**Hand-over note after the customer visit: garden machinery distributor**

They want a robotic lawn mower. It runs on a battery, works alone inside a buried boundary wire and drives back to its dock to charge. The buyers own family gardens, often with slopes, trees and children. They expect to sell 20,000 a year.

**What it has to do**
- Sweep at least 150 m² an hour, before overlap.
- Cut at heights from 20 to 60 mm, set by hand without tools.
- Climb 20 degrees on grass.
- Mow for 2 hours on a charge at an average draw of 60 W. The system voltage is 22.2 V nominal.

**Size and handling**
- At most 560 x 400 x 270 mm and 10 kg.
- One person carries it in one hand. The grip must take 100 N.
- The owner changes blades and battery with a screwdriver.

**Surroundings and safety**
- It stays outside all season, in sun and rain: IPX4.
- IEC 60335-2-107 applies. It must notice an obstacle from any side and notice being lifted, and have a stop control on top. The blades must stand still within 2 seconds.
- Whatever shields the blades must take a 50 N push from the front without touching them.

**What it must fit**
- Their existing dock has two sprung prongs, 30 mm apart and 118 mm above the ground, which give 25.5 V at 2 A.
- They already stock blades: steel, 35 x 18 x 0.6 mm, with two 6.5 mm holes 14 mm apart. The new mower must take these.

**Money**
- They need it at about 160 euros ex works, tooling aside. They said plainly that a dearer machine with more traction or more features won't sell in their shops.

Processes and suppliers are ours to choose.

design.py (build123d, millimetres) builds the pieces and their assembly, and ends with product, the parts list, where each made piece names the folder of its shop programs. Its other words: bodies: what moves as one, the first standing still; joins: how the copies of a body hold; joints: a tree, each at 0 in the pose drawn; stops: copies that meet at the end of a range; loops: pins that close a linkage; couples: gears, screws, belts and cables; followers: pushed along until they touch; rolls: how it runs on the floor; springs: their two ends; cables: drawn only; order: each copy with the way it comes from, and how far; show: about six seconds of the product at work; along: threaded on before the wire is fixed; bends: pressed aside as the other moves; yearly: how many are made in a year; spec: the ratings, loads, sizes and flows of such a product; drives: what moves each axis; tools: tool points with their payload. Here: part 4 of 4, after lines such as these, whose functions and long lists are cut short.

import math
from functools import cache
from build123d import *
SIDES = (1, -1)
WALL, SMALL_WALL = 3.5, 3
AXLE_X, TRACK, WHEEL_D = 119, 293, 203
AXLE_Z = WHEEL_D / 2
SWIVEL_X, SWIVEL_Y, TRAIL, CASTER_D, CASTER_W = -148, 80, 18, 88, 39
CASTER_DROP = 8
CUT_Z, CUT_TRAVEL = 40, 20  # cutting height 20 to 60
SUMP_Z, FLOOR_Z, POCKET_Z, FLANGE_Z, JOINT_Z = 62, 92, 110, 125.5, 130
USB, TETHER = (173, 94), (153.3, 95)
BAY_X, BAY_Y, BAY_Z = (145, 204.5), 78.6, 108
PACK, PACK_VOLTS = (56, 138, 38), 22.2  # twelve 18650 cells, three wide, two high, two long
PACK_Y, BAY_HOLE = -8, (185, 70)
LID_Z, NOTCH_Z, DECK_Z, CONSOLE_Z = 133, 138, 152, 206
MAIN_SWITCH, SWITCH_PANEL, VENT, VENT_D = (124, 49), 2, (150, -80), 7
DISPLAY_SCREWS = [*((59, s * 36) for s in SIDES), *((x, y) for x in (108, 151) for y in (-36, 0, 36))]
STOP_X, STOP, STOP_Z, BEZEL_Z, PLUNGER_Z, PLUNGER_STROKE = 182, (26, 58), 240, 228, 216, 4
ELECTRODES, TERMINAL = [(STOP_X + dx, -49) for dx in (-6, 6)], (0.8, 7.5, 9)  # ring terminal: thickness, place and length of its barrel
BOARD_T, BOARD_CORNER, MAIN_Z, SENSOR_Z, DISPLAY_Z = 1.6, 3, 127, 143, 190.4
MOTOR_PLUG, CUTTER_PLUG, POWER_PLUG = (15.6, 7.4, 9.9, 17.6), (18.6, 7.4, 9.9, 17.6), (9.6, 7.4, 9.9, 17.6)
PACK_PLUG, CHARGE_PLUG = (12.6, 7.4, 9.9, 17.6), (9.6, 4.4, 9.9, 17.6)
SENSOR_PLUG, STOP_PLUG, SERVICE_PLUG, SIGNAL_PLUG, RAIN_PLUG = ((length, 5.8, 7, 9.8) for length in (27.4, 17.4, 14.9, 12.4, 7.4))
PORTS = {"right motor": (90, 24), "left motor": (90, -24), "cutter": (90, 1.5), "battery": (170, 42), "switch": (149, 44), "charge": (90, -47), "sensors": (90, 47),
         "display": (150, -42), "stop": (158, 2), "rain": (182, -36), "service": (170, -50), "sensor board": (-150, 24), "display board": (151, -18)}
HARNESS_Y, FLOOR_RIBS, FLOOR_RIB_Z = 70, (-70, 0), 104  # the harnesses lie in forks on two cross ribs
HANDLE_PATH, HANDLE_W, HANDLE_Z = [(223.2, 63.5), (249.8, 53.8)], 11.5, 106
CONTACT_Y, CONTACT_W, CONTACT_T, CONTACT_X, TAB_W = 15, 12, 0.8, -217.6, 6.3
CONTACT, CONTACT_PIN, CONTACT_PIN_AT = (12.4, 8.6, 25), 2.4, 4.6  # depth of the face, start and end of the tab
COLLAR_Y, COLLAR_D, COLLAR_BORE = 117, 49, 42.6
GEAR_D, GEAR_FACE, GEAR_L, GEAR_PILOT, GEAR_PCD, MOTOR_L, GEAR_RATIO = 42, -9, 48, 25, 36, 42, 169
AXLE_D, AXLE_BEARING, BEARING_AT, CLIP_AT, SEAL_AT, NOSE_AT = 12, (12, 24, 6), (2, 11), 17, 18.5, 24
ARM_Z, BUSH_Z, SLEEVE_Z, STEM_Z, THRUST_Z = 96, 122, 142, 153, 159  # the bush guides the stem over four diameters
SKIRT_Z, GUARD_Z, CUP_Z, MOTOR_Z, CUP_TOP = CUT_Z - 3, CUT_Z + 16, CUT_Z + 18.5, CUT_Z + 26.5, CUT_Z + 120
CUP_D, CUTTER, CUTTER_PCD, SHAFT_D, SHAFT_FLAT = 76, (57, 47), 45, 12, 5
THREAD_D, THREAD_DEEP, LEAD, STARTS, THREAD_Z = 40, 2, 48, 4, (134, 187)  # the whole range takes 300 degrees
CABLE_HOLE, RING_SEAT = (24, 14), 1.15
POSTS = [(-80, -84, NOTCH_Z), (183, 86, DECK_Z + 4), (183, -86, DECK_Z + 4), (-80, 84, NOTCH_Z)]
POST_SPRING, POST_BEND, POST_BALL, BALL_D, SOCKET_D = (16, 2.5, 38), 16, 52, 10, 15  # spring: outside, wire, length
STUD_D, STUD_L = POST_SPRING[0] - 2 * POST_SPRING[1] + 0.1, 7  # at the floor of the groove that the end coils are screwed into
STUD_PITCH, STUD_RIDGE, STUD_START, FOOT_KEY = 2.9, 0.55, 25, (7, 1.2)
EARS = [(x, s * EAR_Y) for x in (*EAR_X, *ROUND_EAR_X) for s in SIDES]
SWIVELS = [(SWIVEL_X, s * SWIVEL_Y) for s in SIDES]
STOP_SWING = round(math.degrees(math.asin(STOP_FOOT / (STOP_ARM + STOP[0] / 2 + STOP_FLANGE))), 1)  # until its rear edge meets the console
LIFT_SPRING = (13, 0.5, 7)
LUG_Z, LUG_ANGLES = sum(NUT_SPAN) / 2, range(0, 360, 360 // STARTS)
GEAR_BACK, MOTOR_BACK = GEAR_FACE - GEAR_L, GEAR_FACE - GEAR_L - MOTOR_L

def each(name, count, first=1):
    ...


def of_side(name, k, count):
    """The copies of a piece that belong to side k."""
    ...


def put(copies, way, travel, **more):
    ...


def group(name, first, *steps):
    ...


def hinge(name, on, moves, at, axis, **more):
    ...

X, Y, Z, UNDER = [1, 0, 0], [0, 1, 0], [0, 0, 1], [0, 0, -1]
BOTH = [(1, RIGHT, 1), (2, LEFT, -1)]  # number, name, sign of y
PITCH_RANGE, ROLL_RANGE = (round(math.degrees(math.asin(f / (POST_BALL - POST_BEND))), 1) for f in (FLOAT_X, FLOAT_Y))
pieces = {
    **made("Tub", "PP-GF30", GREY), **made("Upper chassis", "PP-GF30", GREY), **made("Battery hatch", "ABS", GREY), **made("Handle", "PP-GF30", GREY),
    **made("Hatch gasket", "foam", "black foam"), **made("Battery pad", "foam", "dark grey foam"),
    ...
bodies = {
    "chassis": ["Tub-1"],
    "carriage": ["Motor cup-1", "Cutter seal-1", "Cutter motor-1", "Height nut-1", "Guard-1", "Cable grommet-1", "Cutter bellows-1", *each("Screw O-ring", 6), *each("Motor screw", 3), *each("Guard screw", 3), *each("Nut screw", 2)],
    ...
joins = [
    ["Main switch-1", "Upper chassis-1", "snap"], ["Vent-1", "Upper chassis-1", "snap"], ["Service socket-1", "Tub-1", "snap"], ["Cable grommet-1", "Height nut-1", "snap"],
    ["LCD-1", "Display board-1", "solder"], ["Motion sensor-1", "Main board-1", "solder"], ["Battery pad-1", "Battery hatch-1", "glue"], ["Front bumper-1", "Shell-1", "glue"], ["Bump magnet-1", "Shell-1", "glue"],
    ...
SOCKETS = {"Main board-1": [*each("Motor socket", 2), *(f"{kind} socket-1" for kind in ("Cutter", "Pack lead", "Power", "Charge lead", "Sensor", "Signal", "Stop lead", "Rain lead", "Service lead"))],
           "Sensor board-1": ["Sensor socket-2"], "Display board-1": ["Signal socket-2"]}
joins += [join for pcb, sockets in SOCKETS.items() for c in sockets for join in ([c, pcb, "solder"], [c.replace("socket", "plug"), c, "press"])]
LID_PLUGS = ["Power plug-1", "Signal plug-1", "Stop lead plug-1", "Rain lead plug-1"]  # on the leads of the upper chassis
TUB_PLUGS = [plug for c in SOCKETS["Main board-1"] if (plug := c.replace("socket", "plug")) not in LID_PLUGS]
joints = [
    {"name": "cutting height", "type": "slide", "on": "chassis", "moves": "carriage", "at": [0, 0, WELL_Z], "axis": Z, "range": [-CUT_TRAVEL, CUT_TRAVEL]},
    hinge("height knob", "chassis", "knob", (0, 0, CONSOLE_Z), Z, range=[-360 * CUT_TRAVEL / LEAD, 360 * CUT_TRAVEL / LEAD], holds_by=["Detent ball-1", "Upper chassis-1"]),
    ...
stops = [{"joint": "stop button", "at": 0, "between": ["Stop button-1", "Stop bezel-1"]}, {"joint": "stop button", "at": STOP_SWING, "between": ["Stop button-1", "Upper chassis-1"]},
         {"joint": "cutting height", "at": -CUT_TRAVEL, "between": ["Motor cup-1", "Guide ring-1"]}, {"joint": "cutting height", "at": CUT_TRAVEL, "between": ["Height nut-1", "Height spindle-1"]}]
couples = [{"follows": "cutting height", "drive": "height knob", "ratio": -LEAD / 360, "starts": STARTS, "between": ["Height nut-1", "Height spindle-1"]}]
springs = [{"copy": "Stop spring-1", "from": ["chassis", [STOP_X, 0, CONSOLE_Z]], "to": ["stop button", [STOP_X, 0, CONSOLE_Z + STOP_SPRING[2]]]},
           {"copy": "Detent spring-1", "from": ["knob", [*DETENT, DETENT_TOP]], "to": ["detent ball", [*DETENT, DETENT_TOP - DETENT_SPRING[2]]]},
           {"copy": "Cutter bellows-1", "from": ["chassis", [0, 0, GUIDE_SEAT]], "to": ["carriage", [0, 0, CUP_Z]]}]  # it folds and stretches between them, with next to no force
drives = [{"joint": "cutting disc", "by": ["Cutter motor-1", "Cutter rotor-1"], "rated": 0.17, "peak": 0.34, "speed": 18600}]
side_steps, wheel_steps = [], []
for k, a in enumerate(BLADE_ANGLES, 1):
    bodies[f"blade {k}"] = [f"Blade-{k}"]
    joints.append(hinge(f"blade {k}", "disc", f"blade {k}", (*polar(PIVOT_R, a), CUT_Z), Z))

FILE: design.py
for k, side, s in BOTH:
    out, inward, stem, (x, y) = [0, s, 0], [0, -s, 0], f"{side.title()} caster stem-1", SWIVELS[k - 1]
    a, b = 2 * k - 1, 2 * k
    bodies[f"{side} wheel"] = [*(f"{n}-{k}" for n in ("Axle", "Gearbox output", "Circlip", "Wheel", "Tyre", "Wheel trim", "Wheel washer", "Wheel screw", "Hub plug")),
                               *of_side("Axle bearing inner ring", k, 2), *of_side("Trim screw", k, 3)]
    bodies[f"{side} rotor"] = [f"Wheel motor rotor-{k}"]
    bodies[f"{side} caster"] = [stem, *(f"{n}-{k}" for n in ("Axle cap", "Axle clip", "Bearing spacer", "Magnet carrier", "Stem screw", "Lift magnet")), *of_side("Caster bearing inner ring", k, 2)]
    bodies[f"{side} caster wheel"] = [*of_side("Caster half", k, 2), *of_side("Caster bearing outer ring", k, 2)]
    joints += [hinge(f"{side} wheel", "chassis", f"{side} wheel", (AXLE_X, s * (COLLAR_Y + BEARING_AT[1]), AXLE_Z), Y),
               hinge(f"{side} rotor", "chassis", f"{side} rotor", (AXLE_X, s * (COLLAR_Y + GEAR_BACK), AXLE_Z), Y),
               {"name": f"{side} caster", "type": "turn-slide", "on": "chassis", "moves": f"{side} caster", "at": [x, y, BUSH_Z - 6], "axis": Z, "range": [-CASTER_DROP, 0], "lifted": True},
               hinge(f"{side} caster wheel", f"{side} caster", f"{side} caster wheel", (x + TRAIL, y, CASTER_D / 2), Y)]
    couples.append({"follows": f"{side} rotor", "drive": f"{side} wheel", "ratio": GEAR_RATIO, "between": [f"Wheel motor rotor-{k}", f"Gearbox output-{k}"], "unit": True})
    drives.append({"joint": f"{side} wheel", "by": [f"Wheel motor-{k}", f"Wheel motor rotor-{k}"], "rated": 2.5, "peak": 4.5, "speed": 170})
    springs.append({"copy": f"Lift spring-{k}", "from": ["chassis", [x, y, THRUST_Z]], "to": [f"{side} caster", [x, y, THRUST_Z - LIFT_SPRING[2]]]})
    joins += [[f"Tyre-{k}", f"Wheel-{k}", "overmould"], [f"Hub plug-{k}", f"Wheel trim-{k}", "snap"], [f"Axle seal-{k}", f"Axle housing-{k}", "press"], [f"Circlip-{k}", f"Axle-{k}", "snap"],
              [f"Caster half-{a}", f"Caster half-{b}", "weld"], [f"Axle cap-{k}", stem, "clamp"], [f"Axle clip-{k}", stem, "clamp"], [f"Lift magnet-{k}", f"Magnet carrier-{k}", "glue"],
              [f"Caster bush-{k}", "Tub-1", "press"]]
    for n in (a, b):
        joins += [[f"Axle bearing outer ring-{n}", f"Axle housing-{k}", "press"], [f"Axle bearing inner ring-{n}", f"Axle-{k}", "press"],
                  [f"Caster bearing outer ring-{n}", f"Caster half-{n}", "press"]]
    side_steps += [
        # No press force goes through the balls: the inboard bearing goes onto the axle by its inner ring, then into the housing by its outer ring; a flat ram takes both rings of the other
        group(f"{side} axle", f"Axle-{k}", put([f"Axle bearing outer ring-{a}", f"Axle bearing inner ring-{a}"], out, 42)),
        group(f"{side} drive", f"Axle housing-{k}", put(f"@{side} axle", inward, 52), put([f"Axle bearing outer ring-{b}", f"Axle bearing inner ring-{b}"], out, 32),
              put(f"Circlip-{k}", out, 26), put(f"Axle seal-{k}", out, 24), put(f"Housing O-ring-{k}", inward, 12),
              put([f"{n}-{k}" for n in ("Gearbox", "Gearbox output", "Wheel motor", "Wheel motor rotor")], inward, 12), put(of_side("Gearbox washer", k, 4), out, 24), put(of_side("Gearbox screw", k, 4), out, 24)),
        put(f"@{side} drive", out, 105), put(of_side("Housing screw", k, 4), out, 20),
        group(f"{side} caster wheel", f"Caster half-{a}", put(f"Caster half-{b}", inward, 6), put([f"Caster bearing outer ring-{a}", f"Caster bearing inner ring-{a}"], out, 12),
              put(f"Bearing spacer-{k}", inward, 34), put([f"Caster bearing outer ring-{b}", f"Caster bearing inner ring-{b}"], inward, 12)),
        group(f"{side} caster", stem, put(f"Axle clip-{k}", out, 46), put(f"@{side} caster wheel", out, 48), put(f"Axle cap-{k}", out, 10)),
        group(f"{side} carrier", f"Magnet carrier-{k}", put(f"Lift magnet-{k}", Z, 22)),
        put(f"Cap O-ring-{k}", Z, 10), put(f"Caster bush-{k}", Z, 25), put(f"@{side} caster", UNDER, 65), put(f"@{side} carrier", Z, 18), put(f"Stem screw-{k}", Z, 20),
        put(f"Lift spring-{k}", Z, 16), put(f"Caster cap-{k}", Z, 48), put(of_side("Caster cap screw", k, 2), Z, 48)]
    wheel_steps += [
        group(f"{side} wheel", f"Wheel-{k}", {"put": [f"Tyre-{k}"], "in_place": "poured"},  # injected over the rim
              put(f"Wheel trim-{k}", out, 12), put(of_side("Trim screw", k, 3), inward, 26)),
        put(f"@{side} wheel", out, 32), put(f"Wheel washer-{k}", out, 12), put(f"Wheel screw-{k}", out, 22), put(f"Hub plug-{k}", out, 6)]

# The four posts carry the shell as a parallelogram. Each spring bends along its length and stretches a little when the shell is lifted
for k, (x, y, z) in enumerate(POSTS, 1):
    bodies[f"spring {k}"], bodies[f"post {k}"] = [f"Post spring-{k}"], [f"Post ball-{k}", f"Post boot-{k}"]
    joints += [hinge(f"float lengthwise {k}", "chassis", f"spring {k}", (x, y, z + POST_BEND), Y, range=[-PITCH_RANGE, PITCH_RANGE], flexes=f"Post spring-{k}"),
               hinge(f"float sideways {k}", f"spring {k}", f"post {k}", (x, y, z + POST_BEND), X, range=[-ROLL_RANGE, ROLL_RANGE], flexes=f"Post spring-{k}")]
    stops += [{"joint": f"float sideways {k}", "at": s * ROLL_RANGE, "between": ["Shell-1", "Upper chassis-1"]} for s in SIDES]
    springs.append({"copy": f"Post spring-{k}", "from": ["chassis", [x, y, z]], "to": [f"post {k}", [x, y, z + POST_SPRING[2]]]})
    # The spring is screwed onto its foot, and the ball into the spring; the end coils grip both
    joins += [[f"Post spring-{k}", f"Post ball-{k}", "press"], [f"Post boot-{k}", f"Post ball-{k}", "press"]]
balls = [[x, y, z + POST_BALL] for x, y, z in POSTS]
joints.append({"name": "shell", "type": "ball", "on": "post 1", "moves": "shell", "at": balls[0], "axis": Z, "range": {"tilt": [-PITCH_RANGE, PITCH_RANGE], "lean": [-ROLL_RANGE, ROLL_RANGE], "turn": [-1.5, 1.5]}})


def run(d, corners, body="chassis"):
    """The way of a cable past corners, which it takes at a little over three diameters' radius."""
    points, r = [Vector(c) for c in corners], 3.4 * d
    ways = [(b - a).normalized() for a, b in zip(points, points[1:])]
    way = [(points[0], ways[0])]
    for corner, come, go in zip(points[1:], ways, ways[1:]):
        turn, inward = math.acos(come.dot(go)), (go - come * come.dot(go)).normalized()
        start, steps = corner - come * r * math.tan(turn / 2), math.ceil(math.degrees(turn) / 31)
        way += [(start + come * r * math.sin(a) + inward * r * (1 - math.cos(a)), come * math.cos(a) + inward * math.sin(a)) for a in (turn * k / steps for k in range(steps + 1))]
    way.append((points[-1], ways[-1]))
    apart = [w for k, w in enumerate(way) if k in (0, len(way) - 1) or min((w[0] - way[k - 1][0]).length, (w[0] - way[-1][0]).length) > 0.5]
    return [[body, [round(v, 2) for v in p], [round(v, 3) for v in w]] for p, w in apart]


def cable(d, colour, *corners):
    return {"d": d, "finish": f"{colour} rubber", "through": run(d, corners)}


def into(name, size, over, dx=0, dy=0):
    """The last two corners of a cable that comes down into a plug on the main board."""
    x, y, z = PORTS[name][0] + dx, PORTS[name][1] + dy, MAIN_Z + BOARD_T + size[3]
    return (x, y, z + over), (x, y, z)


def harness(y, z, end_y, over):
    """From the nose over a caster pocket, through the forks beside the cutter well, and up in front of the main board."""
    return (-120, y, 118), (-100, y, 118), (-80, y, z), (20, y, z), (RISER_X, end_y, z), (RISER_X, end_y, MAIN_Z + BOARD_T + over)


RISER_X, PACK_END = 64, PACK_Y + PACK[1] / 2
TAB_END, PLUG_END = CONTACT_X + CONTACT[2], BAY_Z - 14

# Rails
#   22.2 V, 4.8 A rated and 9 A for a second: pack with its protection board, bay plug, battery lead, 7.5 A fuse, main switch (two 0.75 mm2 wires).
#   Motor rail, 22.2 V: from the main switch through relay K1, whose coil runs through one contact of the stop switch; the controller reads the other.
#     The rail is precharged through 47 ohms before K1 closes, and the controller reads it to find a welded contact.
#     A diode leads what the motors generate back to the pack, also while K1 or the main switch is open and the mower is pushed.
#   25.5 V, 2 A: dock, two charge contacts, two 0.75 mm2 wires, 3 A fuse, shunt, MOSFET and diode, to the pack.
#     The MOSFET is off unless the controller holds it on: from 0 to 45 C at the pack's thermistor, until 25.2 V or 0.2 A is reached.
#   5 V, 1 A: step-down converter on the main board, fed by the main switch or the dock, for the motors' Hall sensors. 3.3 V, 0.5 A from it, for the rest.
#   Service socket: a USB host for a firmware stick, with 5 V through a switch that limits it to 0.5 A.
# Drives and inputs
#   Wheel motors, 0.7 A rated and 1.3 A peak: an L6235 bridge with Hall decoder each. Cutter motor, 3.1 A and 6.2 A: three BTN8982 half bridges, commutated by the controller.
#   All three are braked by shorting their windings, and have three phases and five Hall wires in one cable. The cutter's also has two for its thermistor: from 90 C the mower slows down.
#   Boundary coils, two lift and three bump Hall sensors: sensor board, ten-core shielded cable, analogue inputs.
#   Acceleration and turn-rate sensor: on the main board. The controller stops the cutter when it shows that the back is raised.
#   LCD and keys: display board, four-core I2C cable. Stop switch: four-core cable. Rain electrodes: a wire each, analogue input behind 10 kilohms. Service socket: four-core USB lead.
# Plugs on the main board: Micro-Fit with 2 poles for the dock, 4 for the main switch, 6 for the pack, 8 for each wheel motor, 10 for the cutter;
#   XH with 2 for the rain electrodes, 4 for the display, 5 for the service socket, 6 for the stop switch, 10 for the sensor board.
# The wires end in push-on receptacles at the tabs of the main switch and the charge contacts
cables = [
    # The pack's three wires are plugged in while it lies outside the bay, and fold into the gap at its end
    *(cable(2.2, colour, (BAY_HOLE[0], y, PLUG_END), (BAY_HOLE[0], y, 86), (201, y, 86), (201, y, 70), (148, y, 70), (148, y, 104), (172, y, 104), (172, y, 92 - 2 * dy), (172, PACK_END, 86 - 3 * dy))
      for dy, colour in ((-2.4, "red"), (0, "white"), (2.4, "black")) for y in [BAY_HOLE[1] + dy]),
    cable(4.5, "red", (BAY_HOLE[0] + 5.4, BAY_HOLE[1], 117), (215, BAY_HOLE[1], 117), (212.5, 55, 133), (195, 42, 163), *into("battery", PACK_PLUG, 17)),
    *(cable(2.2, colour, (TAB_END, s * CONTACT_Y, FLANGE_Z - CONTACT_T / 2), (-160, s * CONTACT_Y, FLANGE_Z - CONTACT_T / 2), (-142 + 3 * s, -50, 120),
            *harness(1.5 * s - HARNESS_Y, FLOOR_RIB_Z + 1.3, PORTS["charge"][1] + 1.5 * s, 28), *into("charge", CHARGE_PLUG, 10.4, dy=1.5 * s)) for s, colour in zip(SIDES, ("red", "black"))),
    *(cable(4.5, "black", (AXLE_X - 9, s * (COLLAR_Y + MOTOR_BACK), z), (AXLE_X - 9, 0, z), (RISER_X - 2, s * 8, z), (RISER_X - 4, s * 24, 163), *into(f"{side} motor", MOTOR_PLUG, 17))
      for (_, side, s), z in zip(BOTH, (104, 110))),
    {"d": 4.5, "finish": "black rubber", "through": [  # with a free loop for the cutter's travel
        *run(4.5, [(22, 13, MOTOR_Z + CUTTER[1] - 4), (*CABLE_HOLE, CUP_TOP - 24), (*CABLE_HOLE, CUP_TOP + 14), (CABLE_HOLE[0] + 12, CABLE_HOLE[1] + 12, CUP_TOP + 14)], "carriage"),
        *run(4.5, [(PORTS["cutter"][0] - 8, 16, 173), *into("cutter", CUTTER_PLUG, 27)])]},
    cable(4.5, "grey", (*PORTS["sensor board"], SENSOR_Z - SENSOR_PLUG[3]), (*PORTS["sensor board"], 117.5), *harness(HARNESS_Y, FLOOR_RIB_Z + 2.5, PORTS["sensors"][1], 26), *into("sensors", SENSOR_PLUG, 16.2)),
    cable(3.5, "black", (*USB, SUMP_Z + 17), (*USB, 118), (168, 45, 118), (213, -48, 118), (213, -48, 138), (198, PORTS["service"][1], 156), *into("service", SERVICE_PLUG, 17.6)),
    # The leads of the upper chassis lie in service loops: it lifts 160 mm or more while they are plugged in
    *(cable(2.6, "red", (x, MAIN_SWITCH[1], CONSOLE_Z - 17.1), (x, MAIN_SWITCH[1], 178), (x, -52, 178), (x, -52, 158), (x, PORTS["switch"][1] + pin, 158), *into("switch", POWER_PLUG, 11.8, pin, pin))
      for x, pin in ((MAIN_SWITCH[0] - 3.5, 1.5), (MAIN_SWITCH[0] + 3.5, -1.5))),
    cable(3.5, "grey", (*PORTS["display board"], DISPLAY_Z - SIGNAL_PLUG[3]), (*PORTS["display board"], 168), (PORTS["display board"][0], 30, 168), (106, 30, 168), (106, PORTS["display"][1], 168),
          *into("display", SIGNAL_PLUG, 29.6)),
    cable(3.5, "yellow", (STOP_X, 0, CONSOLE_Z - 24), (STOP_X, 0, 169), (STOP_X, 30, 169), (157, 30, 166), (157, -28, 163), (201, -28, 160), (201, PORTS["stop"][1], 157), *into("stop", STOP_PLUG, 14)),
    *(cable(1.6, "blue", (x, y + TERMINAL[1], CONSOLE_Z - WALL - TERMINAL[2]), (x, y + TERMINAL[1], z), (200, -30, z), (200, 45, z), (164, 45, z), (164, PORTS["rain"][1], z - 6),
            *into("rain", RAIN_PLUG, z - 146, dx=(x - STOP_X) / 4)) for (x, y), z in zip(ELECTRODES, (182, 185)))]

order = [
    {"put": ["Tub-1"]}, *side_steps,
    put("Cutter bellows-1", Z, 75), group("guide", "Guide ring-1", put(each("Guide pin", 2), Z, 20)), put("@guide", Z, 40), put(each("Guide screw", 4), Z, 30),
    group("cutter", "Motor cup-1", put("Cutter seal-1", Z, 105), put(each("Screw O-ring", 6), Z, 100), put(["Cutter motor-1", "Cutter rotor-1"], Z, 115), put(each("Motor screw", 3), UNDER, 25), put("Height nut-1", Z, 8),
          put("Cable grommet-1", Z, 16), put(each("Nut screw", 2), Z, 14), put("Height spindle-1", Z, 38, lead=LEAD, at=[0, 0, LUG_Z]), put("Spindle O-ring-1", Z, 16)),
    put("@cutter", Z, 150),
    put("Service gasket-1", UNDER, 6), put("Service socket-1", UNDER, 20), put("Panel gasket-2", UNDER, 50), put("Battery socket-1", UNDER, 62), put("Panel nut-2", Z, 30),
    group("contacts", "Contact holder-1", put(each("Charge contact", 2), Z, 16)), put("@contacts", [-1, 0, 0], 30), {"put": each("Contact sealant", 2), "in_place": "poured"},
    group("main board", "Main board-1", put([*SOCKETS["Main board-1"], "Motion sensor-1"], Z, 5)),
    put("@main board", Z, 20), put(each("Main board screw", 6), Z, 14), put(TUB_PLUGS, Z, 12),
    group("sensor board", "Sensor board-1", put("Sensor socket-2", UNDER, 5), put("Sensor plug-2", UNDER, 8)), put("@sensor board", Z, 20), put(each("Sensor board screw", 3), Z, 14),
    group("display", "Display board-1", put("LCD-1", Z, 10), put("Signal socket-2", UNDER, 5), put("Signal plug-2", UNDER, 8)),
    group("upper chassis", "Upper chassis-1", put(each("Electrode washer", 2), Z, 8), put(each("Rain electrode", 2), Z, 14), put(each("Ring terminal", 2), UNDER, 80),
          put(each("Electrode nut", 2), UNDER, 80), put("Vent gasket-1", Z, 6), put("Vent-1", Z, 10), put("Rocker gasket-1", Z, 6), put("Main switch-1", Z, 22), put("Panel gasket-1", Z, 6),
          put(["Stop switch-1", "Stop plunger-1"], Z, 28), put("Panel nut-1", UNDER, 80), put("Stop spring-1", Z, 14), put("Stop button-1", Z, 34), put("Stop bezel-1", Z, 38), put(each("Bezel screw", 2), Z, 45),
          put("Window gasket-1", UNDER, 80), put("Window-1", UNDER, 80), put("Keypad-1", UNDER, 85), put("@display", UNDER, 85), put(each("Display board screw", len(DISPLAY_SCREWS)), UNDER, 85),
          put(each("Post foot", 4), Z, 18), put(each("Foot screw", 4), Z, 30),
          *(put(f"{name}-{k}", Z, STUD_L + 2, lead=STUD_PITCH, at=list(post)) for k, post in enumerate(POSTS, 1) for name in ("Post spring", "Post ball")),
          put(each("Post boot", 4), Z, 60)),
    put("Chassis seal-1", Z, 6), put(LID_PLUGS, Z, 12), put("@upper chassis", Z, 95), put(each("Chassis screw", len(EARS)), Z, 20), put(each("Nose screw", 3), UNDER, 30),
    put("Handle-1", UNDER, 70), put(each("Handle screw", 2), Z, 26),
    put("Detent ball-1", Z, 6), group("knob", "Height knob-1", put("Detent spring-1", UNDER, 25)), put("@knob", Z, 14), put("Knob screw-1", Z, 28),
    put("Guard-1", UNDER, 20), put(each("Guard screw", 3), UNDER, 40), put("Disc hub-1", UNDER, 24),
    group("disc", "Disc-1", put(each("Blade insert", 3), UNDER, 12)), put("@disc", UNDER, 22), put("Disc washer-1", UNDER, 10), put("Disc bolt-1", UNDER, 26),
    *wheel_steps,
    put("Battery plug-1", UNDER, 50), put("Battery pack-1", UNDER, 50),
    group("hatch", "Battery hatch-1", put("Hatch gasket-1", Z, 5), put("Battery pad-1", Z, 6)), put("@hatch", UNDER, 14), put(each("Hatch screw", 6), UNDER, 18),
    group("shell", "Shell-1", put(each("Post socket", 4), UNDER, 20), put(each("Socket screw", 4), UNDER, 26),
          put("Bump magnet-1", UNDER, 10), put("Front bumper-1", [-1, 0, 0], 215), put("Cover-1", Z, 95), put(each("Cover screw", 8), UNDER, 18),
          put("Rear bumper-1", UNDER, 50), put(each("Bumper screw", 4), UNDER, 18), put("Console frame-1", Z, 22), put(each("Frame screw", 4), Z, 16),
          put(each("Frame magnet", 2), Z, 6), group("height lid", "Height lid-1", put("Lid magnet-1", UNDER, 6)), put("@height lid", Z, 10),
          group("panel lid", "Panel lid-1", put("Lid magnet-2", UNDER, 6)), put("@panel lid", Z, 10), put(each("Hinge pin", 2), Y, 24), put(each("Hinge pin", 2, 3), [0, -1, 0], 24)),
    put("@shell", Z, 195),
    put(each("Blade", 3), UNDER, 8), put(each("Blade screw", 3), UNDER, 14)]

product = {
    "name": "Robotic lawn mower", "yearly": 20000, "pieces": pieces, "bodies": bodies, "joins": joins, "joints": joints, "stops": stops, "couples": couples, "springs": springs, "drives": drives,
    "followers": [{"joint": "stop plunger", "between": ["Stop plunger-1", "Stop button-1"], "toward": -1}, {"joint": "detent", "between": ["Detent ball-1", "Upper chassis-1"], "toward": -1}],
    "loops": [{"between": [f"post {k}", "shell"], "type": "ball", "at": balls[k - 1], "axis": Z} for k in (2, 3, 4)],
    "bends": [[f"Post boot-{k}", other] for k in range(1, 5) for other in ("Upper chassis-1", f"Post foot-{k}", f"Foot screw-{k}")],
    "rolls": {"along": [-1, 0, 0], "wheels": [*([f"{side} wheel", f"Tyre-{k}"] for k, side, _ in BOTH), *([f"{side} caster wheel", *of_side("Caster half", k, 2)] for k, side, _ in BOTH)]},
    "tools": [{"on": "Disc-1", "at": [0, 0, CUT_Z], "payload_kg": 0}],
    "cables": cables, "order": order,
    "show": [
        {"move": {"height lid": 100, "panel lid": 100}, "seconds": 0.6},
        {"move": {"height knob": -112.5}, "seconds": 0.5},
        {"move": {"height knob": 75}, "seconds": 0.7},
        {"move": {"height lid": 0, "panel lid": 0}, "seconds": 0.5},
        {"move": {"roll": 400, "cutting disc": -2160}, "seconds": 2, "steady": True},
        {"move": {"float lengthwise 1": 11, "float lengthwise 2": 11, "float sideways 1": 0, "cutting disc": -2520}, "seconds": 0.3},
        {"move": {"roll": 200, "float lengthwise 1": 0, "float lengthwise 2": 0, "float sideways 1": 0, "right caster.turn": 180, "left caster.turn": -180, "cutting disc": -3960}, "seconds": 1.3},
        {"move": {"stop button": STOP_SWING, "cutting disc": -4140}, "seconds": 0.4}],
    "spec": {"size": [504, 348, 240], "grams": 9000, "volts": PACK_VOLTS, "watts": 60, "ip": 4, "run_hours": 2,
             "work": [{"drive": "height knob", "by": "hand", "out": "cutting height", "travel": 2 * CUT_TRAVEL, "newtons": 15}],
             "loads": [{"on": "Handle-1", "newtons": 100, "way": Z, "at": [HANDLE_PATH[1][0], 0, HANDLE_Z]},
                       {"on": "Guard-1", "newtons": 50, "way": X, "at": [-82, 57, SKIRT_Z + 1]}]}}
